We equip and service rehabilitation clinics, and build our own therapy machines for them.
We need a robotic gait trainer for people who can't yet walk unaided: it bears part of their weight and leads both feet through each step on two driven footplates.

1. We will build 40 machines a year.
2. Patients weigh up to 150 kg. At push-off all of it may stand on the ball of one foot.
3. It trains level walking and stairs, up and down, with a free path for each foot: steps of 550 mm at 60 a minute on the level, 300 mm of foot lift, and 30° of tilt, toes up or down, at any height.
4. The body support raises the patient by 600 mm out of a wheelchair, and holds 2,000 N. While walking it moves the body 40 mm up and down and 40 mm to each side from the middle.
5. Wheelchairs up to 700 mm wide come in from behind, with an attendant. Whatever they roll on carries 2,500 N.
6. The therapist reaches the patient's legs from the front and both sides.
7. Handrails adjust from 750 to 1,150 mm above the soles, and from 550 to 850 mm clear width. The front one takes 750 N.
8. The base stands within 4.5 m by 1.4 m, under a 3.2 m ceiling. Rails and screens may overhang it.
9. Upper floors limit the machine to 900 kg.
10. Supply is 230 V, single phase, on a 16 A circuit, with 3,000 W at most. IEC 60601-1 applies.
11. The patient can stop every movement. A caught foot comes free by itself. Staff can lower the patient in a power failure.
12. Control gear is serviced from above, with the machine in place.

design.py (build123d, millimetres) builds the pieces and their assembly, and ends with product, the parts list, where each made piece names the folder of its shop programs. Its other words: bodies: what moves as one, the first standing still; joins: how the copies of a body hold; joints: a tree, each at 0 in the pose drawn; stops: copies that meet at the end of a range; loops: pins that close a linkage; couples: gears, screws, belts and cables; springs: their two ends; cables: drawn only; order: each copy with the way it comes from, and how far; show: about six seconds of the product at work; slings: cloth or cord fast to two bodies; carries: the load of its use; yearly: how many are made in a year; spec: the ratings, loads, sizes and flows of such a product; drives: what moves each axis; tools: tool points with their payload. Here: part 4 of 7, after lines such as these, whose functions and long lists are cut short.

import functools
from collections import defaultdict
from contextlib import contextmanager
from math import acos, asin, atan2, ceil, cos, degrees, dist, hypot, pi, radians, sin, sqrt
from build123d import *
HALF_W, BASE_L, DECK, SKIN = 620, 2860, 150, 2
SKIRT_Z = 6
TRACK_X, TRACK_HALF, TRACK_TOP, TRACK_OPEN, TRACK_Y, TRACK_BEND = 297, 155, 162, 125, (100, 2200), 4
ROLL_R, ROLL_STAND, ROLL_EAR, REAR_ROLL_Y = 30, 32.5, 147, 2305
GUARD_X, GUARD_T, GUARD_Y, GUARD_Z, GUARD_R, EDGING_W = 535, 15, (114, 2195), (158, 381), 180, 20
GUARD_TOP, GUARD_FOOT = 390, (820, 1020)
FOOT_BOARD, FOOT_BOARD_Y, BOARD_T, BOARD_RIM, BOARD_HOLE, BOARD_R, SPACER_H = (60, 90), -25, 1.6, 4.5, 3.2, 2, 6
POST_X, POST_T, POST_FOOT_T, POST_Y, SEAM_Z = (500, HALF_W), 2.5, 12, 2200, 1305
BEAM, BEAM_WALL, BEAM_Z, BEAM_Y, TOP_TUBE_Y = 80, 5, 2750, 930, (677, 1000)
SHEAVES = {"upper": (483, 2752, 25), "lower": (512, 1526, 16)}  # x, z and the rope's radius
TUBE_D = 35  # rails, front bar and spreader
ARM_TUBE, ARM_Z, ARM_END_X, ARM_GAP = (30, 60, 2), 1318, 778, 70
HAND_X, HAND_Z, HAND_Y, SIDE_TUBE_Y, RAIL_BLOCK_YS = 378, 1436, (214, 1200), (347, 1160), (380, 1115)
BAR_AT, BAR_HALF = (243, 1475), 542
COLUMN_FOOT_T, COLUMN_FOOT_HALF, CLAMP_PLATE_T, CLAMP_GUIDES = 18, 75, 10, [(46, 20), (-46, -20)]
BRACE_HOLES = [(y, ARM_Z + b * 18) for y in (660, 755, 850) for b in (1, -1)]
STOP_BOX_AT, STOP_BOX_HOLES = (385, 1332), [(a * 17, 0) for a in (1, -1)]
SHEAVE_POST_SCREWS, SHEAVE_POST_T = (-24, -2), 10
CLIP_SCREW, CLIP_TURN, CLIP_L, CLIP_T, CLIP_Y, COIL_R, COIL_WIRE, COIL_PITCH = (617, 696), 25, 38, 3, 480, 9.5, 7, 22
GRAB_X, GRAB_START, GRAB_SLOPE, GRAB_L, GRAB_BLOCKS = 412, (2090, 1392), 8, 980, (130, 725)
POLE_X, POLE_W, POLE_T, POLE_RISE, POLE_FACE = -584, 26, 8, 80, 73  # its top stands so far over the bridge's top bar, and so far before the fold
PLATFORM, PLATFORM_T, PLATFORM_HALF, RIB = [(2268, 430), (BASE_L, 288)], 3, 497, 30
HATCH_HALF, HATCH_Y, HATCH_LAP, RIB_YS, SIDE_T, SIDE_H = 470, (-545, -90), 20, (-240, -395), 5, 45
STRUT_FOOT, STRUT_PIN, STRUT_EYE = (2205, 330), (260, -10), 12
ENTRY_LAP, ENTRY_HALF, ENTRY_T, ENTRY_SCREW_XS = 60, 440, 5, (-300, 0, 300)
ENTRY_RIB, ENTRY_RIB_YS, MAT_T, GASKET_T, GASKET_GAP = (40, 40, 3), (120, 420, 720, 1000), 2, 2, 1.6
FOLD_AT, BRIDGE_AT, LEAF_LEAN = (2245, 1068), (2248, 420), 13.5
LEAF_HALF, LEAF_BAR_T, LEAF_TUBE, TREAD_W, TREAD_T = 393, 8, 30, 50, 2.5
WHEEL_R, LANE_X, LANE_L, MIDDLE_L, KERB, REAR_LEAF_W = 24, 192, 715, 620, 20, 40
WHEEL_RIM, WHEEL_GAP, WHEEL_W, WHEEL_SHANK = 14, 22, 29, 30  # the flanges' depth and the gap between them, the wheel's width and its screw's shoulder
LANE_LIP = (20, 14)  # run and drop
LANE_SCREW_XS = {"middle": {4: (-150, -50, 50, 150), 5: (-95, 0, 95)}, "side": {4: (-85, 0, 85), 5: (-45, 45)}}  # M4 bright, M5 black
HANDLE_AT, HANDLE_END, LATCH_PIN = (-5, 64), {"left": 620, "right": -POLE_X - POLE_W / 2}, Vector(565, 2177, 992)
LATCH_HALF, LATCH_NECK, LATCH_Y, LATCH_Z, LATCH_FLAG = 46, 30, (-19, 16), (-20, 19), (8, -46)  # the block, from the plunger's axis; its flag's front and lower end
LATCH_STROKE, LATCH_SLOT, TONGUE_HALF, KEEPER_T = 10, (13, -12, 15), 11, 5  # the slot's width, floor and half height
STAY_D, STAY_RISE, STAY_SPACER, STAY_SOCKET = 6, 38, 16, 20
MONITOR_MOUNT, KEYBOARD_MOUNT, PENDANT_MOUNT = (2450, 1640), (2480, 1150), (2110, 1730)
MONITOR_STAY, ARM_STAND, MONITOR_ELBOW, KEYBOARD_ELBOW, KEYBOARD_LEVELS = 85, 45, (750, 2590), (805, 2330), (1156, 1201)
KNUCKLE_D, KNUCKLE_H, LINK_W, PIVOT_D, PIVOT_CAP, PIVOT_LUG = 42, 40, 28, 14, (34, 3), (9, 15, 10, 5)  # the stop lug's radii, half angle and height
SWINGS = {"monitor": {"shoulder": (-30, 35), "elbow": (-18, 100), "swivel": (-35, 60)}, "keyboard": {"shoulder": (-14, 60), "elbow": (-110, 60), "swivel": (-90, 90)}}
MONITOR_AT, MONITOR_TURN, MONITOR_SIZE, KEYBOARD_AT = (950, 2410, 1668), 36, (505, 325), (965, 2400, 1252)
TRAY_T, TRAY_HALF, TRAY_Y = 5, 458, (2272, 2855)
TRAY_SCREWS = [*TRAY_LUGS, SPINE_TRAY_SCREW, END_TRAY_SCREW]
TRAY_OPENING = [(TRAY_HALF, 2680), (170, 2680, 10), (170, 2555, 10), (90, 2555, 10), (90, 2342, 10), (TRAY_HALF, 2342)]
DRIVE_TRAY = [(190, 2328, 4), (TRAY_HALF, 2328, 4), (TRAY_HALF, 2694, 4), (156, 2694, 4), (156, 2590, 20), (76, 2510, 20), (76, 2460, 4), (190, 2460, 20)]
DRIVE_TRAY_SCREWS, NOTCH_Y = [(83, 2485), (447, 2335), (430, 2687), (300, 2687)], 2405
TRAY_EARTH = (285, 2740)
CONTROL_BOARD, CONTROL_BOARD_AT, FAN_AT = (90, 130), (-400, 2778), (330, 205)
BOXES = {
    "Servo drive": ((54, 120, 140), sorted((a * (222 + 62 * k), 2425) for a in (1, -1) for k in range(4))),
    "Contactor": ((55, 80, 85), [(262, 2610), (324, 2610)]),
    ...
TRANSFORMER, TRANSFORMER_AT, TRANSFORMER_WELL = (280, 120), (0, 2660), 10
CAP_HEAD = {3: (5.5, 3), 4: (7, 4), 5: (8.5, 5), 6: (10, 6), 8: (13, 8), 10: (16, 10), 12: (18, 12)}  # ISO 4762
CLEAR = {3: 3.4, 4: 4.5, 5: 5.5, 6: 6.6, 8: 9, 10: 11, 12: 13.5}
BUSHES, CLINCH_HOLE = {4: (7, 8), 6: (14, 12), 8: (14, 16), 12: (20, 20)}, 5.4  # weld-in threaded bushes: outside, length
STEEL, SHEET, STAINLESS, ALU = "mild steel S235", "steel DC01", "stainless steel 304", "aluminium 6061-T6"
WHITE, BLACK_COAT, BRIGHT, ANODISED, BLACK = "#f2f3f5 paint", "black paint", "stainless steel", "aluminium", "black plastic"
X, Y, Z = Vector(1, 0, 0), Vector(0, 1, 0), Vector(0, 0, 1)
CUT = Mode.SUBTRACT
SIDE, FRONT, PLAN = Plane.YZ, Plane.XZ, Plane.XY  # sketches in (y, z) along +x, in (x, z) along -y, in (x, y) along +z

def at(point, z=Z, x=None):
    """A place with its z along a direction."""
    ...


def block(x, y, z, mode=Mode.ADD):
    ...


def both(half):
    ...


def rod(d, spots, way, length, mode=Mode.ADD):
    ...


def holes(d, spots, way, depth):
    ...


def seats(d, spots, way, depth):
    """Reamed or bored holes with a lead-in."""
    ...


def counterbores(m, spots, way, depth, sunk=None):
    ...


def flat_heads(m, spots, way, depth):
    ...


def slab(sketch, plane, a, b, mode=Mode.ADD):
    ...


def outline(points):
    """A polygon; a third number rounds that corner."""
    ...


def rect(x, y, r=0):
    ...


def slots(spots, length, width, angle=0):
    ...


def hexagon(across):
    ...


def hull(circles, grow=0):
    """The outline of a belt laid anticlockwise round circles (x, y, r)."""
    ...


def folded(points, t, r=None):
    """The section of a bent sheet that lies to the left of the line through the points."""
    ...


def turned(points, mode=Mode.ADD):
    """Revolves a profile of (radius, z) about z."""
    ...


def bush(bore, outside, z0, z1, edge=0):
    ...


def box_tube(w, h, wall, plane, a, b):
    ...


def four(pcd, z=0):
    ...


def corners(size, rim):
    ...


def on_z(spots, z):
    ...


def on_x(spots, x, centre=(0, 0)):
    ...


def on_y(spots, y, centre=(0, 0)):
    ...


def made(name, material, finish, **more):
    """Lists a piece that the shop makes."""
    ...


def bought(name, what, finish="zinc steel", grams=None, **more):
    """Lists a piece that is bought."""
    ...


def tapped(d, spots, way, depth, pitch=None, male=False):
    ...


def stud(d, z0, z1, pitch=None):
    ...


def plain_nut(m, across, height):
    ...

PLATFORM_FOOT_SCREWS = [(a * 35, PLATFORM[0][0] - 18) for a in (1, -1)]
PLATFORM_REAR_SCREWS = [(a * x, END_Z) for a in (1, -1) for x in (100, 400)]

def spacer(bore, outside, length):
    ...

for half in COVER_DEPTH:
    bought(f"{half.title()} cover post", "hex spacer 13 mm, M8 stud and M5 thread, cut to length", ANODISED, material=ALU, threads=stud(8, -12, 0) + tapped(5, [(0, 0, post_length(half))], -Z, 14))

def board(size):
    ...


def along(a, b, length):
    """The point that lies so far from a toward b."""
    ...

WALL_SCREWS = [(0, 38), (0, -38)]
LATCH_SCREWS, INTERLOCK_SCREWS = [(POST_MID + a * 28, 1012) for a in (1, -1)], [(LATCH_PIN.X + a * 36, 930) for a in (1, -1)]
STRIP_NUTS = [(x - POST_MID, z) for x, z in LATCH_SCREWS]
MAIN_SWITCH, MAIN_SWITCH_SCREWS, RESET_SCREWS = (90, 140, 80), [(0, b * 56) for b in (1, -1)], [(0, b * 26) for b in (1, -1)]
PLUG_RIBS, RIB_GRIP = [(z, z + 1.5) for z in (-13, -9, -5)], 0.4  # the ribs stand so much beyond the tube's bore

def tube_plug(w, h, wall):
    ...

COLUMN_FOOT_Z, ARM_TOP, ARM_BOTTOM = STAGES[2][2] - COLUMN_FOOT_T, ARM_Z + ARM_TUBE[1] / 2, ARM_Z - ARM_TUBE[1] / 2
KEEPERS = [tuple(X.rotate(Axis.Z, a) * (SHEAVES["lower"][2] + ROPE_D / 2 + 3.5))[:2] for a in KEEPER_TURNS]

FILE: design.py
@bought("Lock lever", "adjustable clamp lever 65 mm with extension, M6 x 32 stud with brass tip", "black paint", 75, threads=stud(6, 0, 32))
def make_lock_lever():
    """Its origin is the tip, which bears on the arm tube."""
    with BuildPart() as p:
        turned([(0, 0), (3, 0), (3, 32), (4.5, 32), (4.5, 108), (9, 110), (9, 130), (6, 134), (0, 134)])
        slab(hull([(2, 125, 7), (66, 138, 4.5)]), FRONT, *both(5))
    return p.part


ARM_ROOT_X = HAND_X + ARM_TUBE[0] / 2


@made("Arm tube", STAINLESS, BRIGHT)
def make_arm_tube():
    with BuildPart() as p:
        box_tube(*ARM_TUBE, SIDE, 0, ARM_END_X - ARM_ROOT_X)
    return p.part


END_BLOCK_SCREWS, ARM_END_T = [(b * 14, 44) for b in (1, -1)], 6


@made("Arm end plate", STAINLESS, BRIGHT)
def make_arm_end_plate():
    half = ARM_GAP / 2 + ARM_TUBE[0]
    with BuildPart() as p:
        slab(outline([(-half, -30, 3), (half, -30, 3), (half, 30, 3), (26, 30, 3), (26, 58, 3), (-26, 58, 3), (-26, 30, 3), (-half, 30, 3)]), SIDE, *both(ARM_END_T / 2))
        holes(6, on_x(END_BLOCK_SCREWS, ARM_END_T / 2), -X, ARM_END_T)
        holes(6.6, [(ARM_END_T / 2, b * (half - 15), 0) for b in (1, -1)], -X, ARM_END_T)  # vent the tubes
    return p.part


END_BLOCK_L = 25


@made("End block", ALU, BLACK_COAT)
def make_end_block():
    with BuildPart() as p:
        slab(rect(both(30), (30, 60), 3), SIDE, *both(END_BLOCK_L / 2))
        counterbores(6, on_x(END_BLOCK_SCREWS, -END_BLOCK_L / 2), X, END_BLOCK_L, 6)
    return p.part


@made("Side tube", STAINLESS, BRIGHT)
def make_side_tube():
    """The six holes take the optional knee braces."""
    w, h, wall = ARM_TUBE
    with BuildPart() as p:
        box_tube(w, h, wall, FRONT, -SIDE_TUBE_Y[1], -SIDE_TUBE_Y[0])
        holes(CLEAR[8], [(0, y, h / 2) for y in RAIL_BLOCK_YS], -Z, wall)
        holes(CAP_HEAD[8][0] + 1, [(0, y, -h / 2) for y in RAIL_BLOCK_YS], Z, wall)  # the heads pass, and bear on the upper wall
        holes(7, on_x(BRACE_HOLES, w / 2, (0, -ARM_Z)), -X, w)
        holes(7, on_x(STOP_BOX_HOLES, w / 2, (STOP_BOX_AT[0], STOP_BOX_AT[1] - ARM_Z)), -X, w)
        holes(BUSHES[4][0], [(0, CLIP_Y, -h / 2)], Z, wall)
    return p.part


@bought("Spacer sleeve", "spacer sleeve 7 x 4.5 x 30", BRIGHT, material=STAINLESS)
def make_spacer_sleeve():
    with BuildPart() as p:
        bush(CLEAR[4], 7, *both(ARM_TUBE[0] / 2))
    return p.part


@bought("Side tube plug", "ribbed tube plug 60 x 30", "grey plastic", material="TPE")
def make_side_tube_plug():
    return tube_plug(*ARM_TUBE)


RAIL_STAND = HAND_Z - ARM_TOP


def saddle(half_w, half_l, stand, d, m):
    """A block from z = 0 up to a tube that lies along y."""
    with BuildPart() as p:
        block(both(half_w), both(half_l), (0, stand - 0.35 * d))
        holes(d, [(0, -half_l, stand)], Y, 2 * half_l)
        holes(CLEAR[m], [(0, 0, 0)], Z, stand)
    return p.part


@made("Rail block", "acetal (POM)", BLACK)
def make_rail_block():
    return saddle(15, 28, RAIL_STAND, TUBE_D, 8)


RAIL_WALL, RAIL_SLEEVE = 3, (18, 30)


@made("Side rail", STAINLESS, BRIGHT)
def make_side_rail():
    with BuildPart() as p:
        bush(TUBE_D - 2 * RAIL_WALL, TUBE_D, *HAND_Y)
        holes(BUSHES[8][0], [(0, 0, y) for y in RAIL_BLOCK_YS], Y, TUBE_D)
    return p.part


@made("Front bar", STAINLESS, BRIGHT)
def make_front_bar():
    with BuildPart() as p:
        bush(TUBE_D - 2 * RAIL_WALL, TUBE_D, *both(BAR_HALF))
    return p.part


@made("Grab rail", STAINLESS, BRIGHT)
def make_grab_rail():
    with BuildPart() as p:
        bush(TUBE_D - 2 * RAIL_WALL, TUBE_D, 0, GRAB_L)
        holes(RAIL_SLEEVE[0], [(TUBE_D / 2, 0, s) for s in GRAB_BLOCKS], -X, TUBE_D)
    return p.part


@made("Rail sleeve", STAINLESS, BRIGHT)
def make_rail_sleeve():
    """Welded across the grab rail; the screw's head bears at z = 0."""
    d, length = RAIL_SLEEVE
    with BuildPart() as p:
        bush(CLEAR[8], d - 0.1, *both(length / 2))
        holes(CAP_HEAD[8][0] + 1, [(0, 0, 0)], Z, length / 2)
    return p.part


def round_plug():
    bore = TUBE_D - 2 * RAIL_WALL
    bush(bore - 7, bore - 2, -14, 0)
    for rib in PLUG_RIBS:
        bush(bore - 7, bore + 2 * RIB_GRIP, *rib)


@bought("Ball plug", "domed ribbed tube plug 35", BLACK, material="TPE")
def make_ball_plug():
    with BuildPart() as p:
        Sphere(TUBE_D / 2, arc_size1=0, align=(Align.CENTER, Align.CENTER, Align.MIN))
        round_plug()
    return p.part


@bought("Bar plug", "flat ribbed tube plug 35", BLACK, material="TPE")
def make_bar_plug():
    with BuildPart() as p:
        bush(0, TUBE_D, 0, 4, 1)
        round_plug()
    return p.part


CROSS_SCREWS = [(Vector(0, 0, BAR_AT[1] - HAND_Z + 36), Y, 20), (Vector(0, 0, -36), -X, 24)]  # the middle of each ear, the screw's way, and half the ear's length


@bought("Cross clamp", "cross tube clamp 35 x 35 for two M6 clamping screws", "#2b2c30 paint", 400, threads=[t for p, way, half in CROSS_SCREWS for t in tapped(6, [p + way], way, half - 1)])
def make_cross_clamp():
    """Its origin is on the side rail's axis, under the front bar."""
    up = BAR_AT[1] - HAND_Z
    with BuildPart() as p:
        rod(54, [(0, -26, 0)], Y, 54)
        rod(53, [(-27, 0, up)], X, 54)
        slab(hull([(0, up + 36, 10), (0, up + 15, 17)]), FRONT, *both(16))
        slab(hull([(0, -36, 10), (0, -15, 17)]), SIDE, *both(16))
        for spot, way, half in CROSS_SCREWS:
            rod(13, [spot - way * half], way, 2 * half)
            holes(CLEAR[6], [spot], -way, half)
            holes(6, [spot], way, half)
        holes(TUBE_D, [(0, -30, 0)], Y, 60)
        holes(TUBE_D + 0.1, [(-30, 0, up)], X, 60)
        block(both(30), both(1), (up, up + 50), CUT)
        block(both(1), both(30), (-50, 0), CUT)
    return p.part


STOP_BUTTON = "emergency stop station, 40 mm mushroom, two opening contacts, 24 V"


def stop_case(mode):
    """The seam between box and lid rises over the knock-outs."""
    half = [(50, 0), (50, 24), (26, 24, 20)]
    slab(rect(both(36), both(44), 5), PLAN, 0, 58)
    slab(outline([*half, (0, 38, 20), *[(-q[0], *q[1:]) for q in half[::-1]]]), SIDE, *both(40), mode)


@bought("Stop box", STOP_BUTTON, BLACK, 110, threads=tapped(4, on_z(STOP_BOX_HOLES, 0), Z, 13))
def make_stop_box():
    with BuildPart() as p:
        stop_case(Mode.INTERSECT)
        holes(4, on_z(STOP_BOX_HOLES, 0), Z, 13)
        for a in (1, -1):
            holes(20, [(a * 36, 0, 20)], X * -a, 1.5)
            holes(8, [(a * 36, 0, 20)], X * -a, 3)
        holes(8, [(15, -44, 14)], Y, 10)
    return p.part


@bought("Stop lid", STOP_BUTTON, "#f5d000 plastic", 60)
def make_stop_lid():
    with BuildPart() as p:
        stop_case(CUT)
        chamfer(p.faces().sort_by(Axis.Z)[-1].edges(), 3)
        rod(30, [(0, 0, 58)], Z, 14)
    return p.part


@bought("Stop button", STOP_BUTTON, "#d8262c plastic", 30)
def make_stop_button():
    with BuildPart() as p:
        turned([(0, 72), (20, 72), (19, 92, 4), (15, 102, 5), (0, 104)])
    return p.part


@made("Sheave post", STAINLESS, BRIGHT)
def make_sheave_post():
    """Its origin is under the sheave's axis."""
    (a, b), z, top, half = SHEAVE_POST_SCREWS, SHEAVES["lower"][1], COLUMN_FOOT_Z + COLUMN_FOOT_T, SHEAVE_POST_T / 2
    with BuildPart() as p:
        slab(outline([(a - 10, COLUMN_FOOT_Z), (b + 10, COLUMN_FOOT_Z), (b + 18, z - 60, 10), (32, z - 25, 10), (32, z + 14, 10), (-14, z + 14, 10), (-14, top + 30, 10), (a - 10, top, 10)]), FRONT, *both(half))
        holes(CLEAR[6], [(x, -half, COLUMN_FOOT_Z + COLUMN_FOOT_T / 2) for x in (a, b)], Y, SHEAVE_POST_T)
        holes(8, [(0, -half, z)], Y, SHEAVE_POST_T)
        seats(6, on_y(KEEPERS, -half, (0, z)), Y, SHEAVE_POST_T)
    return p.part


COIL_TOP = (CLIP_SCREW[0] + CLIP_L * sin(radians(CLIP_TURN)), CLIP_SCREW[1] - CLIP_L * cos(radians(CLIP_TURN)), BEAM_Z - BEAM / 2)
COIL_END = (HAND_X + CLIP_L, CLIP_Y, ARM_BOTTOM)
COIL_L = dist(COIL_TOP, COIL_END)


@bought("Cord clip", "strain relief tab for a 7 mm cord, polyamide", "white plastic", material="PA6")
def make_cord_clip():
    with BuildPart() as p:
        slab(hull([(0, 0, 6), (CLIP_L, 0, 9)]), PLAN, 0, CLIP_T)
        holes(CLEAR[4], [(0, 0, 0)], Z, CLIP_T)
        holes(COIL_WIRE + 0.2, [(CLIP_L, 0, 0)], Z, CLIP_T)
    return p.part


@bought("Coiled cord", "coiled PUR cord 4 x 0.5 mm2, 0.6 m at rest, 2 m stretched", "white plastic", 260, material="TPU", flexible=True)
def make_coiled_cord():  # the round cord is swept as a hexagon
    with BuildPart() as p:
        with BuildLine() as turn:
            Helix(COIL_PITCH, COIL_L - 10, COIL_R, center=(0, 0, 5))
        with BuildSketch(Plane(turn.line @ 0, z_dir=turn.line % 0)):
            RegularPolygon(COIL_WIRE / 2, 6)
        sweep(path=turn.line, is_frenet=True)
    return p.part


# ======================================================================== Platform, entry ramp and folding bridge

PLATFORM_SLOPE = degrees(atan2(PLATFORM[0][1] - PLATFORM[1][1], PLATFORM[1][0] - PLATFORM[0][0]))
RAMP = Pos(0, *PLATFORM[1]) * Rot(-PLATFORM_SLOPE, 0, 0)  # y runs down the slope from the platform's rear edge
ENTRY_L = PLATFORM[1][1] / sin(radians(PLATFORM_SLOPE))
ENTRY_SCREWS = [(x, -ENTRY_LAP / 2) for x in ENTRY_SCREW_XS]
HATCH_SCREWS = [((k - 2) * (HATCH_HALF - 40) / 2, y + b * HATCH_LAP / 2) for k in range(5) for y, b in zip(HATCH_Y, (-1, 1))]
HATCH_EARTH_X = 330
FAN_SCREWS = four(71.5 * sqrt(2))  # 80 mm fan
under_platform = lambda y: PLATFORM[1][1] + ((BASE_L - y) * sin(radians(PLATFORM_SLOPE)) - PLATFORM_T) / cos(radians(PLATFORM_SLOPE))
PLATFORM_EARTH = (2770, under_platform(2770) - SIDE_H / 2)


@made("Platform", STEEL, WHITE)
def make_platform():
    y, foot = PLATFORM[0][0], DECK + PLATFORM_T
    with BuildPart() as p:
        slab(folded([(BASE_L, SKIRT_Z), *PLATFORM[::-1], (y, foot), (y - 34, foot)], PLATFORM_T), SIDE, *both(PLATFORM_HALF))
        for a in (1, -1):
            block((a * (TRACK_X - TRACK_HALF - 4), a * PLATFORM_HALF), (y - 34, y + 10), (DECK, TRACK_TOP + 1), CUT)
        holes(CLEAR[6], on_z(PLATFORM_FOOT_SCREWS, foot), -Z, PLATFORM_T)
        holes(CLEAR[6], on_y(PLATFORM_REAR_SCREWS, BASE_L), -Y, PLATFORM_T)
        holes(CLEAR[5], [(RAMP * Pos(*s)).position for s in ENTRY_SCREWS + HATCH_SCREWS], -RAMP.z_axis.direction, PLATFORM_T)
        slab(rect(both(HATCH_HALF), HATCH_Y, 10), Plane(RAMP), -PLATFORM_T, 0, CUT)  # the control box is reached through this
        holes(CLEAR[4], on_y(FAN_SCREWS, BASE_L, FAN_AT), -Y, PLATFORM_T)
        slab(slots([(a * FAN_AT[0] + 12 * k, FAN_AT[1]) for a in (1, -1) for k in range(-2, 3)], 58, 7, 90), FRONT, -BASE_L, PLATFORM_T - BASE_L, CUT)  # air in and out
    return p.part


@made("Platform side", STEEL, WHITE)
def make_platform_side():
    """A beam from wall to wall under each edge; its corners clear the bends."""
    a, b = PLATFORM[0][0] + PLATFORM_T, BASE_L - PLATFORM_T
    spot = lambda y, drop: (y, under_platform(y) - drop)
    with BuildPart() as p:
        slab(outline([spot(a, SIDE_H), spot(b, SIDE_H), spot(b, 6), spot(b - 6, 0), spot(a + 6, 0), spot(a, 6)]), SIDE, *both(SIDE_T / 2))
        holes(5, on_x([PLATFORM_EARTH], SIDE_T / 2), -X, SIDE_T)
    return p.part


@made("Hatch", STEEL, WHITE)
def make_hatch():
    with BuildPart() as p:
        slab(rect(both(PLATFORM_HALF - 2), (HATCH_Y[0] - HATCH_LAP, HATCH_Y[1] + HATCH_LAP), 10), PLAN, 0, PLATFORM_T)
        holes(CLEAR[5], on_z(HATCH_SCREWS, 0), Z, PLATFORM_T)
    return p.part


@made("Hatch rib", STEEL, WHITE)
def make_hatch_rib():
    with BuildPart() as p:
        box_tube(RIB, RIB, 2, SIDE, *both(HATCH_HALF - 4))
        holes(5, [(HATCH_EARTH_X, 0, -RIB / 2)], Z, 2)
    return p.part


@bought("Hatch gasket", "self-adhesive EPDM sealing strip 20 x 2, 2.9 m", "black rubber", 130, material="rubber EPDM")
def make_hatch_gasket():
    with BuildPart() as p:
        slab(rect(both(HATCH_HALF + HATCH_LAP), (HATCH_Y[0] - HATCH_LAP, HATCH_Y[1] + HATCH_LAP), 10), PLAN, -GASKET_T, 0)
        slab(rect(both(HATCH_HALF), HATCH_Y, 10), PLAN, -GASKET_T, 0, CUT)
        holes(CLEAR[5], on_z(HATCH_SCREWS, 0), -Z, GASKET_T)
    return p.part


def grip_mat(half, ys):
    with BuildPart() as p:
        slab(rect(both(half), ys, 10), PLAN, 0, MAT_T)
    return p.part


@made("Hatch mat", "rubber EPDM", "#55585e rubber")
def make_hatch_mat():
    return grip_mat(HATCH_HALF, HATCH_Y)


@made("Ramp mat", "rubber EPDM", "#55585e rubber")
def make_ramp_mat():
    return grip_mat(ENTRY_HALF - 20, (-15, round(ENTRY_L) - 5))


@made("Ramp rib", "aluminium 6063-T6", ANODISED)
def make_ramp_rib():
    with BuildPart() as p:
        box_tube(*ENTRY_RIB, SIDE, *both(ENTRY_HALF - 15))
    return p.part


@made("Entry ramp", "aluminium 5052-H32", ANODISED)
def make_entry_ramp():
    with BuildPart() as p:
        slab(folded([(-ENTRY_HALF, 65), (-ENTRY_HALF, 0), (ENTRY_HALF, 0), (ENTRY_HALF, 65)], ENTRY_T, 8), FRONT, -ENTRY_L, ENTRY_LAP)
        for a in (1, -1):
            slab(outline([(ENTRY_L, 40), (ENTRY_L, 66), (ENTRY_L - 160, 66)]), SIDE, a * ENTRY_HALF, a * (ENTRY_HALF - ENTRY_T), CUT)
        holes(CLEAR[5], on_z(ENTRY_SCREWS, 0), Z, ENTRY_T)
    return p.part


# Each leaf's origin is on the fold; unfolded, z is up and y runs to the rear.
FRONT_LEAF = Pos(0, *FOLD_AT) * Rot(90 - LEAF_LEAN, 0, 0)
WHEEL_U = (FOLD_AT[1] + TREAD_W * sin(radians(LEAF_LEAN)) - GUARD_TOP - WHEEL_R) / cos(radians(LEAF_LEAN))
REAR_LEAF_L = sqrt(dist(FOLD_AT, BRIDGE_AT) ** 2 - REAR_LEAF_W**2)
REAR_LEAF_TURN = degrees(atan2(BRIDGE_AT[1] - FOLD_AT[1], BRIDGE_AT[0] - FOLD_AT[0]) - atan2(REAR_LEAF_W, REAR_LEAF_L))
REAR_LEAF = Pos(0, *FOLD_AT) * Rot(REAR_LEAF_TURN, 0, 0)
SPAN = (REAR_LEAF_L + WHEEL_U, REAR_LEAF_W - TREAD_W)
BRIDGE_RANGE = degrees(asin((BRIDGE_AT[1] - GUARD_TOP - WHEEL_R) / hypot(*SPAN)) - atan2(SPAN[1], SPAN[0])) - REAR_LEAF_TURN
REAR_HALF, UNDER_W, PIVOT_HOLE = LEAF_HALF - 1 - LEAF_BAR_T, TREAD_W - LEAF_TUBE, 10.3
STRUT_AT = (REAR_LEAF_L - STRUT_PIN[0], STRUT_PIN[1])
STRUT_TOP = tuple((REAR_LEAF * Pos(0, *STRUT_AT)).position)[1:]


@made("Bridge lug", STEEL, WHITE)
def make_bridge_lug():
    y = PLATFORM[0][0] - BRIDGE_AT[0]
    with BuildPart() as p:
        slab(outline([(y, -60), (y, 2), (8, 15, 6), (-15, 15, 12), (-15, -12, 10)]), SIDE, *both(LEAF_BAR_T / 2))
        holes(PIVOT_HOLE, [(LEAF_BAR_T / 2, 0, 0)], -X, LEAF_BAR_T)
    return p.part


@made("Strut lug", STEEL, WHITE)
def make_strut_lug():
    y = PLATFORM[0][0] - STRUT_FOOT[0]
    with BuildPart() as p:
        slab(outline([(y, -45), (y, 14), (-12, 11, 10), (-12, -11, 10)]), SIDE, *both(LEAF_BAR_T / 2))
        holes(8, [(LEAF_BAR_T / 2, 0, 0)], -X, LEAF_BAR_T)
    return p.part


GAS_SPRING, GAS_TUBE = "gas spring 8/18, 400 N, stroke 140, 357 between its eyes", (18, 14, 195)  # two bear most of the bridge's 120 N m


def strut_eye():
    rod(18, [(0.2 - STRUT_EYE / 2, 0, 0)], X, STRUT_EYE - 0.4)
    holes(10.1, [(-STRUT_EYE / 2, 0, 0)], X, STRUT_EYE)


@bought("Strut tube", GAS_SPRING, BLACK_COAT, 190)
def make_strut_tube():
    d, a, b = GAS_TUBE
    with BuildPart() as p:
        rod(8, [(0, 0, 0)], -Z, a)
        bush(0, d, -b, -a, 2)
        holes(8.1, [(0, 0, -b)], Z, b - a - 8)
        strut_eye()
    return p.part


@bought("Strut rod", GAS_SPRING, "steel")
def make_strut_rod():
    with BuildPart() as p:
        rod(8, [(0, 0, 0)], Z, GAS_TUBE[2] - 3)
        strut_eye()
    return p.part

@made("Rear leaf bar", STAINLESS, BRIGHT)
def make_rear_leaf_bar():
    end, (u, w) = REAR_LEAF_L + 13, STRUT_AT
    tab = [(u - 30, UNDER_W, 10), (u - 9, w - 12, 8), (u + 9, w - 12, 8), (u + 14, UNDER_W, 10)]  # for the gas spring
    with BuildPart() as p:
        slab(outline([(0, TREAD_W), (0, 17), (-14, 10, 6), (-14, -14, 12), (14, -14, 12), (60, UNDER_W, 20), *tab, (end - 32, UNDER_W), (end, 30, 8), (end, TREAD_W + 2, 8), (end - 55, TREAD_W + KERB, 10), (20, TREAD_W + KERB, 10)]), SIDE, *both(LEAF_BAR_T / 2))
        holes(PIVOT_HOLE, on_x([(0, 0), (REAR_LEAF_L, REAR_LEAF_W)], LEAF_BAR_T / 2), -X, LEAF_BAR_T)
        holes(8, on_x([STRUT_AT], LEAF_BAR_T / 2), -X, LEAF_BAR_T)
    return p.part


@made("Front leaf bar", STAINLESS, BRIGHT)
def make_front_leaf_bar():
    top = HANDLE_AT[1] + LEAF_TUBE / 2 + 3
    with BuildPart() as p:
        slab(outline([(14, top, 3), (-30, top, 5), (-50, TREAD_W + KERB, 10), (-LANE_L, TREAD_W + KERB, 4), (-LANE_L, UNDER_W + 10, 4), (60 - LANE_L, UNDER_W), (-60, UNDER_W, 20), (-14, -14, 12), (14, -14, 12)]), SIDE, *both(LEAF_BAR_T / 2))
        holes(PIVOT_HOLE, [(LEAF_BAR_T / 2, 0, 0)], -X, LEAF_BAR_T)
    return p.part


SIDE_LANE_HALF = (LEAF_HALF - LANE_X) / 2
LANES = [("middle", 0), ("side", LANE_X + SIDE_LANE_HALF), ("side", -LANE_X - SIDE_LANE_HALF)]
LANE_ROWS, MAT_Y = {4: (-LEAF_TUBE / 2, LEAF_TUBE / 2 - MIDDLE_L), 5: (-LEAF_TUBE / 2,)}, (-590, -22)
lane_screws = lambda kind, m: [(x, y) for x in LANE_SCREW_XS[kind][m] for y in LANE_ROWS[m]]
GRIP_SCREW, WHEEL_BEAM_L = (-LEAF_TUBE / 2, 0, -14), 70
HANGER_SCREWS = [(LATCH_PIN.X + a * 13, -LEAF_TUBE / 2, 0) for a in (1, -1)]  # for the latch block
HANDLE = FRONT_LEAF * Pos(0, *HANDLE_AT)


def leaf_tube(x0, x1):
    with BuildPart() as p:
        box_tube(LEAF_TUBE, LEAF_TUBE, 2, SIDE, x0, x1)
    return p.part


@made("Rear leaf tube", STAINLESS, BRIGHT)
def make_rear_leaf_tube():
    return leaf_tube(*both(REAR_HALF))


@made("Front leaf tube", STAINLESS, BRIGHT)
def make_front_leaf_tube():
    """All three have one hole pattern."""
    with BuildPart() as p:
        add(leaf_tube(*both(LEAF_HALF)))
        for kind, middle in LANES:
            for m, xs in LANE_SCREW_XS[kind].items():
                holes(m, [(middle + x, 0, LEAF_TUBE / 2) for x in xs], -Z, 2)
    return p.part


@made("Bridge handle", STAINLESS, BRIGHT)
def make_bridge_handle():
    with BuildPart() as p:
        add(leaf_tube(LEAF_HALF + LEAF_BAR_T, HANDLE_END["left"]))
        holes(CLEAR[5], [(HANDLE_END["left"] + GRIP_SCREW[2], GRIP_SCREW[0], 0)], Y, 2)
        holes(CLEAR[6], HANGER_SCREWS, Y, 2)
        holes(12.5, [(x, -y, z) for x, y, z in HANGER_SCREWS], -Y, 2)  # the screws go in through these
    return p.part


@made("Bridge stub", STAINLESS, BRIGHT)
def make_bridge_stub():
    return leaf_tube(-HANDLE_END["right"], -LEAF_HALF - LEAF_BAR_T)


@made("Wheel beam", STAINLESS, BRIGHT)
def make_wheel_beam():
    """It takes the wheel's twist back to the last cross tube."""
    return leaf_tube(0, WHEEL_BEAM_L)


@made("Rear tread", STAINLESS, BRIGHT)
def make_rear_tread():
    with BuildPart() as p:
        block(both(REAR_HALF), (0, REAR_LEAF_L + 8), (TREAD_W, TREAD_W + TREAD_T))
    return p.part


def lane(kind, half, length):
    with BuildPart() as p:
        slab(folded([(-half, KERB), (-half, 0), (half, 0), (half, KERB)], TREAD_T), FRONT, 0, length)
        for m in LANE_ROWS:
            holes(CLEAR[m], on_z(lane_screws(kind, m), 0), Z, TREAD_T)
    return p.part


@made("Side lane", STAINLESS, BRIGHT)
def make_side_lane():
    """Its front lip is folded down."""
    (run, drop), root = LANE_LIP, LANE_L - LANE_LIP[0] - 3
    with BuildPart() as p:
        add(lane("side", SIDE_LANE_HALF, root))
        slab(folded([(-LANE_L, -drop), (run - LANE_L, 0), (-root, 0)], TREAD_T), SIDE, *both(SIDE_LANE_HALF - 3 * TREAD_T))
    return p.part


@made("Middle lane", STAINLESS, BRIGHT)
def make_middle_lane():
    return lane("middle", LANE_X, MIDDLE_L)


@made("Lane mat", "rubber EPDM", "#2f86cc plastic")
def make_lane_mat():
    with BuildPart() as p:
        slab(rect(both(78), MAT_Y, 2), PLAN, 0, 1.5)
    return p.part


@made("Middle mat", "rubber EPDM", "#2f86cc plastic")
def make_middle_mat():
    half = [(78, MAT_Y[1]), (78, -430), (146, -430), (0, MAT_Y[0])]
    with BuildPart() as p:
        slab(outline(half + [(-x, y) for x, y in half[-2::-1]]), PLAN, 0, 1.5)
    return p.part


AXLE_X = (LEAF_HALF + LEAF_BAR_T, GUARD_X - WHEEL_SHANK / 2)


@made("Wheel axle", STAINLESS, BRIGHT)
def make_wheel_axle():
    with BuildPart() as p:
        bush(0, 16, *AXLE_X)
        holes(8, [(0, 0, AXLE_X[1])], -Z, 20)
    return p.part


@made("Wheel strut", STAINLESS, BRIGHT)
def make_wheel_strut():
    with BuildPart() as p:
        slab(outline([(AXLE_X[0], 95), (AXLE_X[0], 82), (AXLE_X[1] - 42, 8), (AXLE_X[1] - 26, 8)]), PLAN, *both(3))
    return p.part


@made("Wheel gusset", STAINLESS, BRIGHT)
def make_wheel_gusset():
    with BuildPart() as p:
        slab(outline([(AXLE_X[0], -25), (AXLE_X[1] - 15, -12), (AXLE_X[1] - 15, -8), (AXLE_X[0], -8)]), FRONT, *both(4))
    return p.part


@made("Bridge wheel", "acetal (POM)", "#7a3a22 plastic")
def make_bridge_wheel():
    """Its flanges straddle the guard's edging and reach 5 below the top of the sheet, so that a push can't move the edge from under it."""
    a, b, rim = WHEEL_W / 2, WHEEL_GAP / 2, WHEEL_R + WHEEL_RIM
    half = [(5.05, a), (rim - 1, a), (rim, a - 1), (rim, b + 1), (rim - 1, b), (WHEEL_R, b, 2)]
    with BuildPart() as p:
        turned(half + [(q[0], -q[1], *q[2:]) for q in half[::-1]])
    return p.part


@bought("Handle grip", "tapered grip for 30 x 30 tube, with an M5 insert", BLACK, 60, material="PP", threads=tapped(5, [Vector(GRIP_SCREW) + X * 2.3], X, 13.7))
def make_handle_grip():
    with BuildPart() as p:
        turned([(0, 0), (12, 0), (16, 50), (15, 80, 6), (0, 82)])
        slab(rect(both(12.7), both(12.7), 2), PLAN, -30, 0)
        holes(5, [GRIP_SCREW], X, 16)
    return p.part


POLE_L = WHEEL_U + HANDLE_AT[0]
POLE = FRONT_LEAF * Pos(0, -WHEEL_U, TREAD_W) * Rot(degrees(atan2(POLE_FACE - TREAD_W, POLE_L)), 0, 0)  # y runs up from the right wheel's axle


@made("Bridge pole", STAINLESS, BRIGHT)
def make_bridge_pole():
    """It stays the right wheel's axle from the end of the top bar. Its top is the hand lever by which the bridge is worked from that side, and the rail to lift it by when it is down."""
    (a, b), root, top = (POLE_X + w for w in both(POLE_W / 2)), 2.5 - AXLE_X[1], POLE_L + POLE_RISE
    knee, rim = -GUARD_X - POLE_W / 2, WHEEL_R + WHEEL_RIM
    with BuildPart() as p:
        slab(outline([(root + 20, 8), (root + 20, rim + 20, 14), (knee + POLE_W - 2, rim + 38, 14), (b, POLE_L - 25, 99), (b, top, 8), (a, top, 8), (a, POLE_L - 25, 99), (knee, rim + 10, 8), (root, rim + 4, 3), (root, 8)]), PLAN, *both(POLE_T / 2))
    return p.part


@made("Pole block", "acetal (POM)", BLACK)
def make_pole_block():
    """The folded bridge leans on it, against the push of its gas springs. Its origin is on the post's face."""
    back, z = Plane(POLE * Pos(0, 0, -POLE_T / 2)), LATCH_SCREWS[0][1]
    face = lambda h: back.origin.Y - (z + h - back.origin.Z) * back.z_dir.Z / back.z_dir.Y - POST_Y
    with BuildPart() as p:
        slab(outline([(0, -14), (0, 14), (face(14), 14, 2), (face(-14), -14, 2)]), SIDE, *both(38))
        counterbores(5, [(x, -45, 0) for x, _ in STRIP_NUTS], Y, 45, 30)
    return p.part


@made("Latch keeper", STAINLESS, BRIGHT)
def make_latch_keeper():
    """It carries the tongue. Its origin is on the post's face, between its screws."""
    with BuildPart() as p:
        slab(rect(both(39), (LATCH_PIN.Z - LATCH_SCREWS[0][1] - TONGUE_HALF - 3, 11), 3), FRONT, 0, KEEPER_T)
        flat_heads(5, [(x, -KEEPER_T, 0) for x, _ in STRIP_NUTS], Y, KEEPER_T)
    return p.part


@made("Latch tongue", STAINLESS, BRIGHT)
def make_latch_tongue():
    """Its origin is on the plunger's axis; the hole is wide enough for a welded frame."""
    with BuildPart() as p:
        root, tip = POST_Y - KEEPER_T - LATCH_PIN.Y, 1 - TONGUE_HALF
        slab(outline([(root, -TONGUE_HALF), (root, TONGUE_HALF), (tip, TONGUE_HALF, 9), (tip, -TONGUE_HALF, 9)]), SIDE, *both(4))
        holes(11, [(4, 0, 0)], -X, 8)
    return p.part


@made("Latch block", ALU, ANODISED)
def make_latch_block():
    """It hangs under the handle bar and closes over the tongue; its flag ends 4 above the interlock. Its origin is on the plunger's axis, in the middle of the slot."""
    (front, back), (low, shoulder), (flag, end), (w, floor, h) = LATCH_Y, LATCH_Z, LATCH_FLAG, LATCH_SLOT
    bar = Pos(-LATCH_PIN) * HANDLE
    under = Plane(bar * at((0, -LEAF_TUBE / 2, 0), Y))
    top = lambda y: under.origin.Z - (y - under.origin.Y) * under.z_dir.Y / under.z_dir.Z
    with BuildPart() as p:
        slab(outline([(front, low, 2), (flag, low, 10.5), (flag, end), (back, end), (back, top(back)), (front, top(front))]), SIDE, *both(LATCH_HALF))
        for a in (1, -1):
            block((a * LATCH_NECK, a * LATCH_HALF), LATCH_Y, (shoulder, top(back) + top(front)), CUT)
        slab(rect(both(w / 2), both(h), 3.5), FRONT, -floor, -back, CUT)
        holes(16, [(LATCH_HALF, 0, 0)], -X, LATCH_HALF)
        holes(CLEAR[STAY_D], [(-LATCH_NECK, 0, STAY_RISE)], X, 2 * LATCH_NECK)
        holes(CLEAR[STAY_D], [(-LATCH_HALF, 0, 0)], X, STAY_SOCKET + 2)
        holes(6, [(bar * Pos(q)).position for q in HANGER_SCREWS], -under.z_dir, 16)
    return p.part


STAY_ROOT = LEAF_HALF + LEAF_BAR_T - LATCH_PIN.X
STAY_THREAD = (-LATCH_NECK - STAY_SPACER - 10, LATCH_NECK + 8)


@made("Upper latch stay", STAINLESS, BRIGHT, threads=tapped(STAY_D, [(STAY_THREAD[0] - STAY_ROOT, 0, 0)], X, STAY_THREAD[1] - STAY_THREAD[0], male=True))
def make_upper_latch_stay():
    """The two stays tie the latch block to the leaf's side bar and take the pull on the plunger's knob."""
    with BuildPart() as p:
        rod(STAY_D, [(0, 0, 0)], X, STAY_THREAD[1] - STAY_ROOT)
    return p.part


@made("Lower latch stay", STAINLESS, BRIGHT)
def make_lower_latch_stay():
    with BuildPart() as p:
        rod(STAY_D, [(0, 0, 0)], X, STAY_SOCKET - LATCH_HALF - STAY_ROOT)
    return p.part


@bought("Stay spacer", "spacer sleeve 14 x 16 for M6, polyamide", BLACK, material="PA6")
def make_stay_spacer():
    return spacer(STAY_D, 14, STAY_SPACER)


@bought("Stay nut", "ISO4032 M6", BRIGHT)
def make_stay_nut():
    return plain_nut(6, 10, 5.2)


PLUNGER = "index plunger M16x1.5, pin 8, stroke 10, with its spring"


@bought("Plunger body", PLUNGER, BRIGHT, 60, threads=stud(16, 8, LATCH_HALF, 1.5))
def make_plunger_body():
    with BuildPart() as p:
        bush(0, 16, 8, LATCH_HALF)
        slab(hexagon(19), PLAN, LATCH_HALF, 62)
        holes(8.06, [(0, 0, 8)], Z, 54)
        holes(12.1, [(0, 0, 30)], Z, 4 + LATCH_STROKE)
    return p.part


@bought("Plunger pin", PLUNGER, BRIGHT, 70)
def make_plunger_pin():
    with BuildPart() as p:
        bush(0, 8, -4, 64, 1)
        bush(0, 12, 30, 34)
        bush(0, 26, 62, 102, 3)
    return p.part


@bought("Bridge interlock", "inductive safety switch 24 V, 88 x 25, 8 mm range on all metals, two channels", BLACK, 70)
def make_bridge_interlock():
    with BuildPart() as p:
        slab(rect(both(44), both(12.5), 3), PLAN, 0, 13)
        holes(CLEAR[4], [(x - LATCH_PIN.X, 0, 0) for x, _ in INTERLOCK_SCREWS], Z, 13)
    return p.part


# ======================================================================== Console and control box

MONITOR = Pos(MONITOR_AT) * Rot(0, 0, MONITOR_TURN) * Rot(90, 0, 0)  # z points at the therapist
KEYBOARD = Pos(KEYBOARD_AT) * Rot(0, 0, MONITOR_TURN) * Rot(12, 0, 0)
VESA, KEYBOARD_SCREWS, MONITOR_BACK = four(100 * sqrt(2)), [(a * 40, 0) for a in (1, -1)], -45  # VESA 100, M4
SCREEN = "22 inch LCD monitor 230 V 25 W, VESA 100"


@bought("Monitor", SCREEN, BLACK, 3600, threads=tapped(4, on_z(VESA, MONITOR_BACK), Z, 10))
def make_monitor():
    w, h = (v / 2 for v in MONITOR_SIZE)
    with BuildPart() as p:
        slab(rect(both(w), both(h), 6), PLAN, -22, 0)
        slab(rect(both(w - 70), both(h - 45), 20), PLAN, MONITOR_BACK, -22)
        block(both(w - 16), (22 - h, h - 16), (-3, 0), CUT)
        slab(rect(both(w - 40), (-h - 7, 5 - h), 3), PLAN, -20, -5)  # the chin, with the keys
        holes(4, on_z(VESA, MONITOR_BACK), Z, 10)
    return p.part


@bought("Screen", SCREEN, "#dfe6f5 plastic", 400)
def make_screen():
    w, h = (v / 2 for v in MONITOR_SIZE)
    with BuildPart() as p:
        block(both(w - 16), (22 - h, h - 16), (-3, -1.5))
    return p.part


MONITOR_PIVOTS = [(HALF_W + ARM_STAND, MONITOR_MOUNT[0]), MONITOR_ELBOW, tuple((MONITOR * Pos(0, 0, MONITOR_BACK - ARM_STAND)).position)[:2]]
KEYBOARD_PIVOTS = [(HALF_W + ARM_STAND, KEYBOARD_MOUNT[0]), KEYBOARD_ELBOW, KEYBOARD_AT[:2]]
MONITOR_LEVELS = [MONITOR_MOUNT[1] + k * MONITOR_STAY / 2 for k in range(3)]  # the inner link's lower bar, the outer link, the upper bar
MONITOR_ARM = "wall swing arm for a monitor, three friction pivots (torque hinges, 2 N m) with stops, VESA 100, 10 kg"
KEYBOARD_ARM = "wall swing arm for a keyboard tray, three friction pivots (torque hinges, 2 N m) with stops, 5 kg"
ARM_GREY, ARM_DARK = "#7c8087 paint", "#34363a paint"


def sector(spot, radii, angles, z0, z1, mode=Mode.ADD):
    """Part of a ring about an upright axis."""
    profile = Pos(*spot) * Rot(0, 0, angles[0]) * (FRONT * rect(radii, (z0, z1)))
    revolve(profile, Axis((*spot, 0), Z), angles[1] - angles[0], mode=mode)


def pivot(spot, level):
    """The pin of a friction pivot between two caps, and the lug that ends its swing."""
    (low, high), (cap_d, cap_t), (a, b, half, height) = (level + h for h in both(KNUCKLE_H / 2)), PIVOT_CAP, PIVOT_LUG
    rod(PIVOT_D, [(*spot, low)], Z, KNUCKLE_H + 0.1)
    rod(cap_d, [(*spot, low - cap_t), (*spot, high + 0.1)], Z, cap_t)
    sector(spot, (a, b), both(half), low, low + height)


def knuckle(spot, level, lug_way):
    """The eye that turns on a pivot; the lug runs between two angles in its groove."""
    low, (a, b, half, height) = level - KNUCKLE_H / 2, PIVOT_LUG
    rod(KNUCKLE_D, [(*spot, low)], Z, KNUCKLE_H)
    holes(PIVOT_D + 0.1, [(*spot, low)], Z, KNUCKLE_H)
    sector(spot, (a - 0.5, b + 0.5), (min(lug_way) - half, max(lug_way) + half), low, low + height + 0.5, CUT)


def arm_bar(a, b, level):
    """A link's bar, from knuckle to knuckle."""
    ends = [along(a, b, KNUCKLE_D / 2 - 6), along(b, a, KNUCKLE_D / 2 - 6)]
    slab(rect(both(KNUCKLE_H / 2 - 3), both(LINK_W / 2), 6), Plane((*ends[0], level), x_dir=Z, z_dir=Vector(b) - Vector(a)), 0, dist(*ends))


def wall_bracket(mount, spot, levels):
    """A plate on the left post, with a fork for each pivot."""
    (y, z), reach = mount, KNUCKLE_H / 2 + PIVOT_CAP[1]
    slab(rect((y - 25, y + 25), (z - 52, max(z + 52, levels[-1] + 36)), 6), SIDE, HALF_W, HALF_W + 6)
    for level in levels:
        pivot(spot, level)
        for a in (1, -1):
            block((HALF_W, spot[0]), (y - 14, y + 14), (level + a * (reach - 2), level + a * (reach + 3)))
            rod(PIVOT_CAP[0], [(*spot, level + a * (reach - 2))], Z * a, 5)
        block((HALF_W, spot[0] - KNUCKLE_D / 2 - 8), (y - 14, y + 14), (level - reach, level + reach))
    holes(CLEAR[5], on_x(WALL_SCREWS, HALF_W, mount), X, 6)


def outer_link(pivots, level, swings):
    _, elbow, head = pivots
    with BuildPart() as p:
        arm_bar(elbow, head, level)
        knuckle(elbow, level, [-v for v in swings["elbow"]])
        knuckle(head, level, swings["swivel"])
    return p.part


@bought("Monitor bracket", MONITOR_ARM, ARM_DARK, 350)
def make_monitor_bracket():
    with BuildPart() as p:
        wall_bracket(MONITOR_MOUNT, MONITOR_PIVOTS[0], MONITOR_LEVELS[::2])
    return p.part


@bought("Monitor inner link", MONITOR_ARM, ARM_GREY, 550)
def make_monitor_inner_link():
    """Two bars, one over the other, hold the outer link between them."""
    root, elbow, _ = MONITOR_PIVOTS
    with BuildPart() as p:
        for level in MONITOR_LEVELS[::2]:
            arm_bar(root, elbow, level)
            rod(KNUCKLE_D, [(*elbow, level - KNUCKLE_H / 2)], Z, KNUCKLE_H)
            knuckle(root, level, [-v for v in SWINGS["monitor"]["shoulder"]])
        pivot(elbow, MONITOR_LEVELS[1])
    return p.part


@bought("Monitor outer link", MONITOR_ARM, ARM_GREY, 300)
def make_monitor_outer_link():
    return outer_link(MONITOR_PIVOTS, MONITOR_LEVELS[1], SWINGS["monitor"])


@bought("Monitor head", MONITOR_ARM, ARM_DARK, 300)
def make_monitor_head():
    spot, level = MONITOR_PIVOTS[2], MONITOR_LEVELS[1] - MONITOR_AT[2]
    with BuildPart() as p:
        pivot(spot, MONITOR_LEVELS[1])
        slab(rect(both(58), both(58), 8), Plane(MONITOR), MONITOR_BACK - 3, MONITOR_BACK)
        for a in (1, -1):
            slab(rect(both(14), (level + a * (KNUCKLE_H / 2 + 1), level + a * (KNUCKLE_H / 2 + 7))), Plane(MONITOR), MONITOR_BACK - ARM_STAND - 8, MONITOR_BACK - 3)
        holes(CLEAR[4], [(MONITOR * Pos(x, y, MONITOR_BACK)).position for x, y, _ in VESA], -MONITOR.z_axis.direction, 3)
    return p.part


@bought("Keyboard bracket", KEYBOARD_ARM, ARM_DARK, 300)
def make_keyboard_bracket():
    with BuildPart() as p:
        wall_bracket(KEYBOARD_MOUNT, KEYBOARD_PIVOTS[0], KEYBOARD_LEVELS[:1])
    return p.part


@bought("Keyboard inner link", KEYBOARD_ARM, ARM_GREY, 450)
def make_keyboard_inner_link():
    (root, elbow, _), (level, upper) = KEYBOARD_PIVOTS, KEYBOARD_LEVELS
    with BuildPart() as p:
        arm_bar(root, elbow, level)
        slab(rect(both(KNUCKLE_H / 2 - 1), both(LINK_W / 2 + 2), 7), Plane((*root, level), x_dir=Z, z_dir=Vector(elbow) - Vector(root)), 85, 97)  # cable strap
        rod(KNUCKLE_D, [(*elbow, level - KNUCKLE_H / 2)], Z, upper - level - 1)
        knuckle(root, level, [-v for v in SWINGS["keyboard"]["shoulder"]])
        pivot(elbow, upper)
    return p.part


@bought("Keyboard outer link", KEYBOARD_ARM, ARM_GREY, 400)
def make_keyboard_outer_link():
    return outer_link(KEYBOARD_PIVOTS, KEYBOARD_LEVELS[1], SWINGS["keyboard"])


@bought("Keyboard head", KEYBOARD_ARM, ARM_DARK, 250, threads=tapped(5, [(KEYBOARD * Pos(*s)).position for s in KEYBOARD_SCREWS], -KEYBOARD.z_axis.direction, 8))
def make_keyboard_head():
    spot, top = KEYBOARD_PIVOTS[2], KEYBOARD_LEVELS[1] + KNUCKLE_H / 2 + 1
    with BuildPart() as p:
        pivot(spot, KEYBOARD_LEVELS[1])
        rod(24, [(*spot, top)], Z, KEYBOARD_AT[2] - top - 4)
        slab(rect(both(55), both(22), 6), Plane(KEYBOARD), -8, 0)
        holes(5, [(KEYBOARD * Pos(*s)).position for s in KEYBOARD_SCREWS], -KEYBOARD.z_axis.direction, 8)
    return p.part


@made("Keyboard tray", "aluminium 5052-H32", ANODISED)
def make_keyboard_tray():
    with BuildPart() as p:
        slab(folded([(-95, 24), (-95, 0), (95, 0)], 4), SIDE, -265, 275)
        flat_heads(5, on_z(KEYBOARD_SCREWS, 4), -Z, 4)
    return p.part


@bought("Keyboard", "USB keyboard", BLACK, 550)
def make_keyboard():
    with BuildPart() as p:
        slab(outline([(0, 0), (150, 0), (150, 22, 3), (0, 14, 3)]), SIDE, *both(220))
        for row in range(5):
            with Locations((0, 28 + 22 * row, 17 + 1.2 * row)):
                with GridLocations(23, 0, 18, 1):
                    Box(18, 17, 10)
    return p.part


@bought("Mouse", "USB mouse", BLACK, 90)
def make_mouse():
    with BuildPart() as p:
        slab(slots([(0, 0)], 112, 62, 90), PLAN, 0, 34)
        fillet(p.faces().sort_by(Axis.Z)[-1].edges(), 27)
    return p.part


PENDANT = "hand pendant 24 V with 6 m of cord, hold-to-run keys for hoist and columns, and a guarded emergency lowering key on its own pair"
PENDANT_HOOK, PENDANT_Z, PENDANT_TAIL = (60, 80), (12.2, 44), -155


@bought("Pendant holder", "wall holder for a hand pendant", "#2b2c30 plastic", 30, material="PA6")
def make_pendant_holder():
    a, b = PENDANT_HOOK
    with BuildPart() as p:
        slab(rect(both(14), (-48, b), 2), PLAN, 0, 4)
        block(both(14), (a - 3, b), (0, 12))
        block(both(10.2), (a, b), (4, 8.4), CUT)
        holes(CLEAR[5], on_z(WALL_SCREWS, 0), Z, 4)
    return p.part


@bought("Pendant", PENDANT, "#2b2c30 plastic", 290)
def make_pendant():
    """The hook on its back drops into the holder."""
    (a, b), (back, face) = PENDANT_HOOK, PENDANT_Z
    with BuildPart() as p:
        slab(outline([(-22, -125, 8), (22, -125, 8), (24, 0, 40), (36, 30, 20), (36, 88, 10), (-36, 88, 10), (-36, 30, 20), (-24, 0, 40)]), PLAN, back, face)
        fillet(p.faces().sort_by(Axis.Z)[-1].edges(), 5)
        with Locations(at((0, -124, (back + face) / 2), -Y)):
            Cone(8, 4.5, -124 - PENDANT_TAIL, align=(Align.CENTER, Align.CENTER, Align.MIN))  # kink guard
        block(both(10), (b, b + 6), (4.2, back + 1))
        block(both(10), (a + 2, b), (4.2, 8.2))
        rod(16, [(x, y, face) for x in both(13) for y in (66, 42)] + [(0, 5, face)], Z, 1.5)
    return p.part


@bought("Cable clip", "self-adhesive cable clip for a bundle, polyamide", BLACK, material="PA6")
def make_cable_clip():
    with BuildPart() as p:
        slab(rect((0, 30), both(19), 3), PLAN, *both(6))
        slab(rect((2, 28), both(17), 2), PLAN, *both(6), CUT)
        block((27, 30), both(1), both(6), CUT)
    return p.part


def station(size, spots):
    """A surface box that is wired from the front, with wells for its screws and a cable entry in its back."""
    w, h, deep = size
    slab(rect(both(w / 2), both(h / 2), 6), PLAN, 0, deep)
    holes(CLEAR[5], on_z(spots, 0), Z, 4)
    holes(11, on_z(spots, 4), Z, deep)
    holes(26, [(0, 0, 0)], Z, 25)


MAINS_INLET = (0, MAIN_SWITCH[1] / 2, 45)


@bought("Main switch", "enclosed rotary main switch and circuit breaker 230 V 16 A, two poles and two auxiliary contacts, IP65, with earth terminal", "grey plastic", 520, threads=tapped(16, [MAINS_INLET], -Y, 12, 1.5))
def make_main_switch():
    deep = MAIN_SWITCH[2]
    with BuildPart() as p:
        station(MAIN_SWITCH, MAIN_SWITCH_SCREWS)
        holes(16, [MAINS_INLET], -Y, 12)
        rod(50, [(0, 0, deep)], Z, 8)
        slab(slots([(0, 0)], 60, 14, 90), PLAN, deep + 8, deep + 28)
    return p.part


@bought("Reset button", "surface station with a blue 22 mm push button 24 V, one closing contact", "#2d5fb8 plastic", 130)
def make_reset_button():
    with BuildPart() as p:
        station((68, 68, 52), RESET_SCREWS)
        bush(0, 29, 52, 62, 1)
    return p.part


@bought("Fan", "fan 80 x 25, 24 V 2 W", BLACK, 85, threads=tapped(4, FAN_SCREWS, Z, 12))
def make_fan():
    with BuildPart() as p:
        slab(rect(both(40), both(40), 4), PLAN, 0, 25)
        holes(76, [(0, 0, 0)], Z, 25)
        rod(34, [(0, 0, 0)], Z, 23)
        with PolarLocations(27, 7):
            with Locations(Pos(0, 0, 12) * Rot(35, 0, 0)):
                Box(23, 20, 1.2)
        holes(4, FAN_SCREWS, Z, 12)
    return p.part


BOX_FOOT = 1.5
CONTROL_BOARD_SCREWS = [(CONTROL_BOARD_AT[0] + x, CONTROL_BOARD_AT[1] + y) for x, y in corners(CONTROL_BOARD, BOARD_RIM)]


def tray_under(x, y):
    """1 or -1 for the lift-out tray of that side, 0 for the control tray."""
    (inner, rear, _), (_, front) = TRAY_OPENING[1], TRAY_OPENING[-1]
    return (x > inner) - (x < -inner) if front < y < rear else 0


def box_screws(name, spots):
    return [(x, y + b * (BOXES[name][0][1] / 2 + 7)) for x, y in spots for b in (1, -1)]


def boxes_on(tray):
    return {name: here for name, (_, spots) in BOXES.items() if (here := [spot for spot in spots if tray_under(*spot) == tray])}


def box_holes(tray):
    holes(4, [(x, y, 0) for name, spots in boxes_on(tray).items() for x, y in box_screws(name, spots)], Z, TRAY_T)


@made("Control tray", "aluminium 5052-H32", "bare aluminium")
def make_control_tray():
    """The trays stay bare, so that every case is bonded through its feet."""
    half = [(TRAY_HALF, TRAY_Y[1], 4), *TRAY_OPENING, (TRAY_HALF, TRAY_Y[0], 4)]
    with BuildPart() as p:
        slab(outline(half + [(-q[0], *q[1:]) for q in half[::-1]]), PLAN, 0, TRAY_T)
        holes(CLEAR[4], on_z(TRAY_SCREWS, 0), Z, TRAY_T)
        holes(CLEAR[12], on_z([TRANSFORMER_AT], 0), Z, TRAY_T)
        holes(4, [(a * TRACK_X + b * ROLL_EAR, REAR_ROLL_Y, 0) for a in (1, -1) for b in (1, -1)], Z, TRAY_T)
        holes(4, [(a * x, y, 0) for a in (1, -1) for x, y in DRIVE_TRAY_SCREWS], Z, TRAY_T)
        box_holes(0)
        holes(3, on_z(CONTROL_BOARD_SCREWS, 0), Z, TRAY_T)
        holes(5, on_z([TRAY_EARTH], 0), Z, TRAY_T)
    return p.part


def drive_tray(s):
    """Unplugged, it comes out through the hatch with its 8 kg of gear; then the travel drive does."""
    with BuildPart() as p:
        slab(outline([(s * q[0], *q[1:]) for q in DRIVE_TRAY[::s]]), PLAN, 0, TRAY_T)
        holes(CLEAR[4], [(s * x, y, 0) for x, y in DRIVE_TRAY_SCREWS], Z, TRAY_T)
        box_holes(s)
    return p.part


@made("Left drive tray", "aluminium 5052-H32", "bare aluminium")
def make_left_drive_tray():
    return drive_tray(1)


@made("Right drive tray", "aluminium 5052-H32", "bare aluminium")
def make_right_drive_tray():
    return drive_tray(-1)


@bought("Isolating transformer", "medical toroidal isolating transformer 230 V 3500 VA, potted, with thermal fuse and steel mounting disc for M12", "dark grey paint", 25000)
def make_transformer():
    d, h = TRANSFORMER
    with BuildPart() as p:
        bush(CLEAR[12], d, 0, h, 3)
        holes(110, [(0, 0, h)], -Z, TRANSFORMER_WELL)
        block(both(30), (6 - d / 2, 26 - d / 2), (h, h + 8))
    return p.part


@bought("Earth lug", "toothed ring terminal M5 for 2.5 mm2", "brass")
def make_earth_lug():
    with BuildPart() as p:
        slab(hull([(0, 0, 5.5), (0, 16, 2.5)]), PLAN, 0, 1)
        rod(5, [(0, 10, 3)], Y, 10)
        holes(CLEAR[5], [(0, 0, 0)], Z, 1)
    return p.part


for name, what, finish, grams in (
    ("Servo drive", "EtherCAT servo drive 230 V, 9 A, 27 A peak, with safe torque off, limit inputs and brake output", "#3a3d42 plastic", 1300),
    ("Contactor", "four-pole safety contactor 230 V 40 A with mirror contact, coil 24 V 4 W", "grey plastic", 520),
    ("Safety relay", "configurable two-channel safety relay 24 V, 20 inputs, 4 outputs, with monitored reset", "#f5d000 plastic", 260),
    ("Battery", "sealed lead-acid battery pack 24 V 5 Ah with two outputs, fused at 30 A and 15 A", BLACK, 3900),
    ("Battery isolator", "battery disconnect relay 24 V 40 A, with 60 s off-delay, shut-down signal and cut-out at 21 V", "grey plastic", 280),
    ("Lowering relay", "emergency lowering unit 24 V 20 A: change-over relay with series resistor, brake output and limit input", "grey plastic", 320),
    ("Inrush limiter", "inrush current limiter 230 V 16 A, 20 A peak, with bypass relay", "grey plastic", 240),
    ("Secondary breakers", "enclosed circuit breakers 230 V: two-pole 10 A, two-pole 5 A, and a 0.5 A fuse in each pole", "grey plastic", 600),
    ("Industrial PC", "fanless industrial PC 24 V 40 W, EtherCAT master", ANODISED, 1700),
    ("Motor controller", "three-channel DC motor controller 24 V, 15 A a channel, with enable, pendant, limit and load inputs and brake output", "#3a3d42 plastic", 600),
    ("Power supply", "power supply 230 V to 24 V 1000 W, medical, with mains fuse, battery charger and change-over, and six fused outputs", "zinc steel", 1900),
    ("Mains filter", "mains filter 230 V 20 A", "zinc steel", 520),
    ("Braking resistor", "braking resistor 47 ohm 200 W in aluminium case, with thermal switch", ANODISED, 450),
    ("Earth bar", "earth terminal bar, ten ways, bonded by its feet", "brass", 180),
):
    bought(name, what, finish, grams)


@functools.cache
def make_box(name):
    """A housing with two feet and two rows of keyed sockets on top."""
    w, d, h = BOXES[name][0]
    with BuildPart() as p:
        slab(rect(both(w / 2), both(d / 2), 3), PLAN, 0, h - 8)
        block(both(min(w / 2, 16)), both(d / 2 + 14), (0, BOX_FOOT))
        for b in (1, -1):
            block(both(w / 2 - 4), (b * (d / 2 - 26), b * (d / 2 - 6)), (h - 8, h))
        holes(CLEAR[4], on_z(box_screws(name, [(0, 0)]), 0), Z, BOX_FOOT)
    return p.part


@made("Interface board", "FR4", "green plastic")
def make_interface_board():
    return board(CONTROL_BOARD)


# ======================================================================== Putting it together, in the order of assembly

WHERE, BODIES, JOINS, JOINTS, COUPLES, LOOPS, STOPS, DRIVES, SPRINGS, SLINGS = defaultdict(list), defaultdict(list, base=[]), [], [], [], [], [], [], [], []
ORDER, SCREW_SIZES = [[]], {}
HERE, FLIP = Location(), Rot(180, 0, 0)
SCREW_KINDS = {"ISO4762": "Cap screw", "ISO7380": "Button screw", "ISO4017": "Hex bolt", "ISO10642": "Countersunk screw", "ISO4026": "Set screw"}


def xyz(v):
    return [round(c, 3) + 0 for c in v]


def point(frame, *p):
    return xyz((frame * Pos(*p)).position)


def heading(frame, way):
    return xyz((frame * Pos(way)).position - frame.position)

def copies(name, places, body="base"):
    """Places copies of a piece and gives their names."""
    names = []
    for place in places if isinstance(places, list) else [places]:
        WHERE[name].append(place)
        names.append(f"{name}-{len(WHERE[name])}")
    BODIES[body] += names
    return names


def step(names, way=Z, travel=None, **how):
    ORDER[-1].append({"put": names, **(how or {"from": xyz(way), "travel": travel or 150})})
    return names if len(names) > 1 else names[0]


def put(name, places, body="base", way=Z, travel=None, **how):
    return step(copies(name, places, body), way, travel, **how)
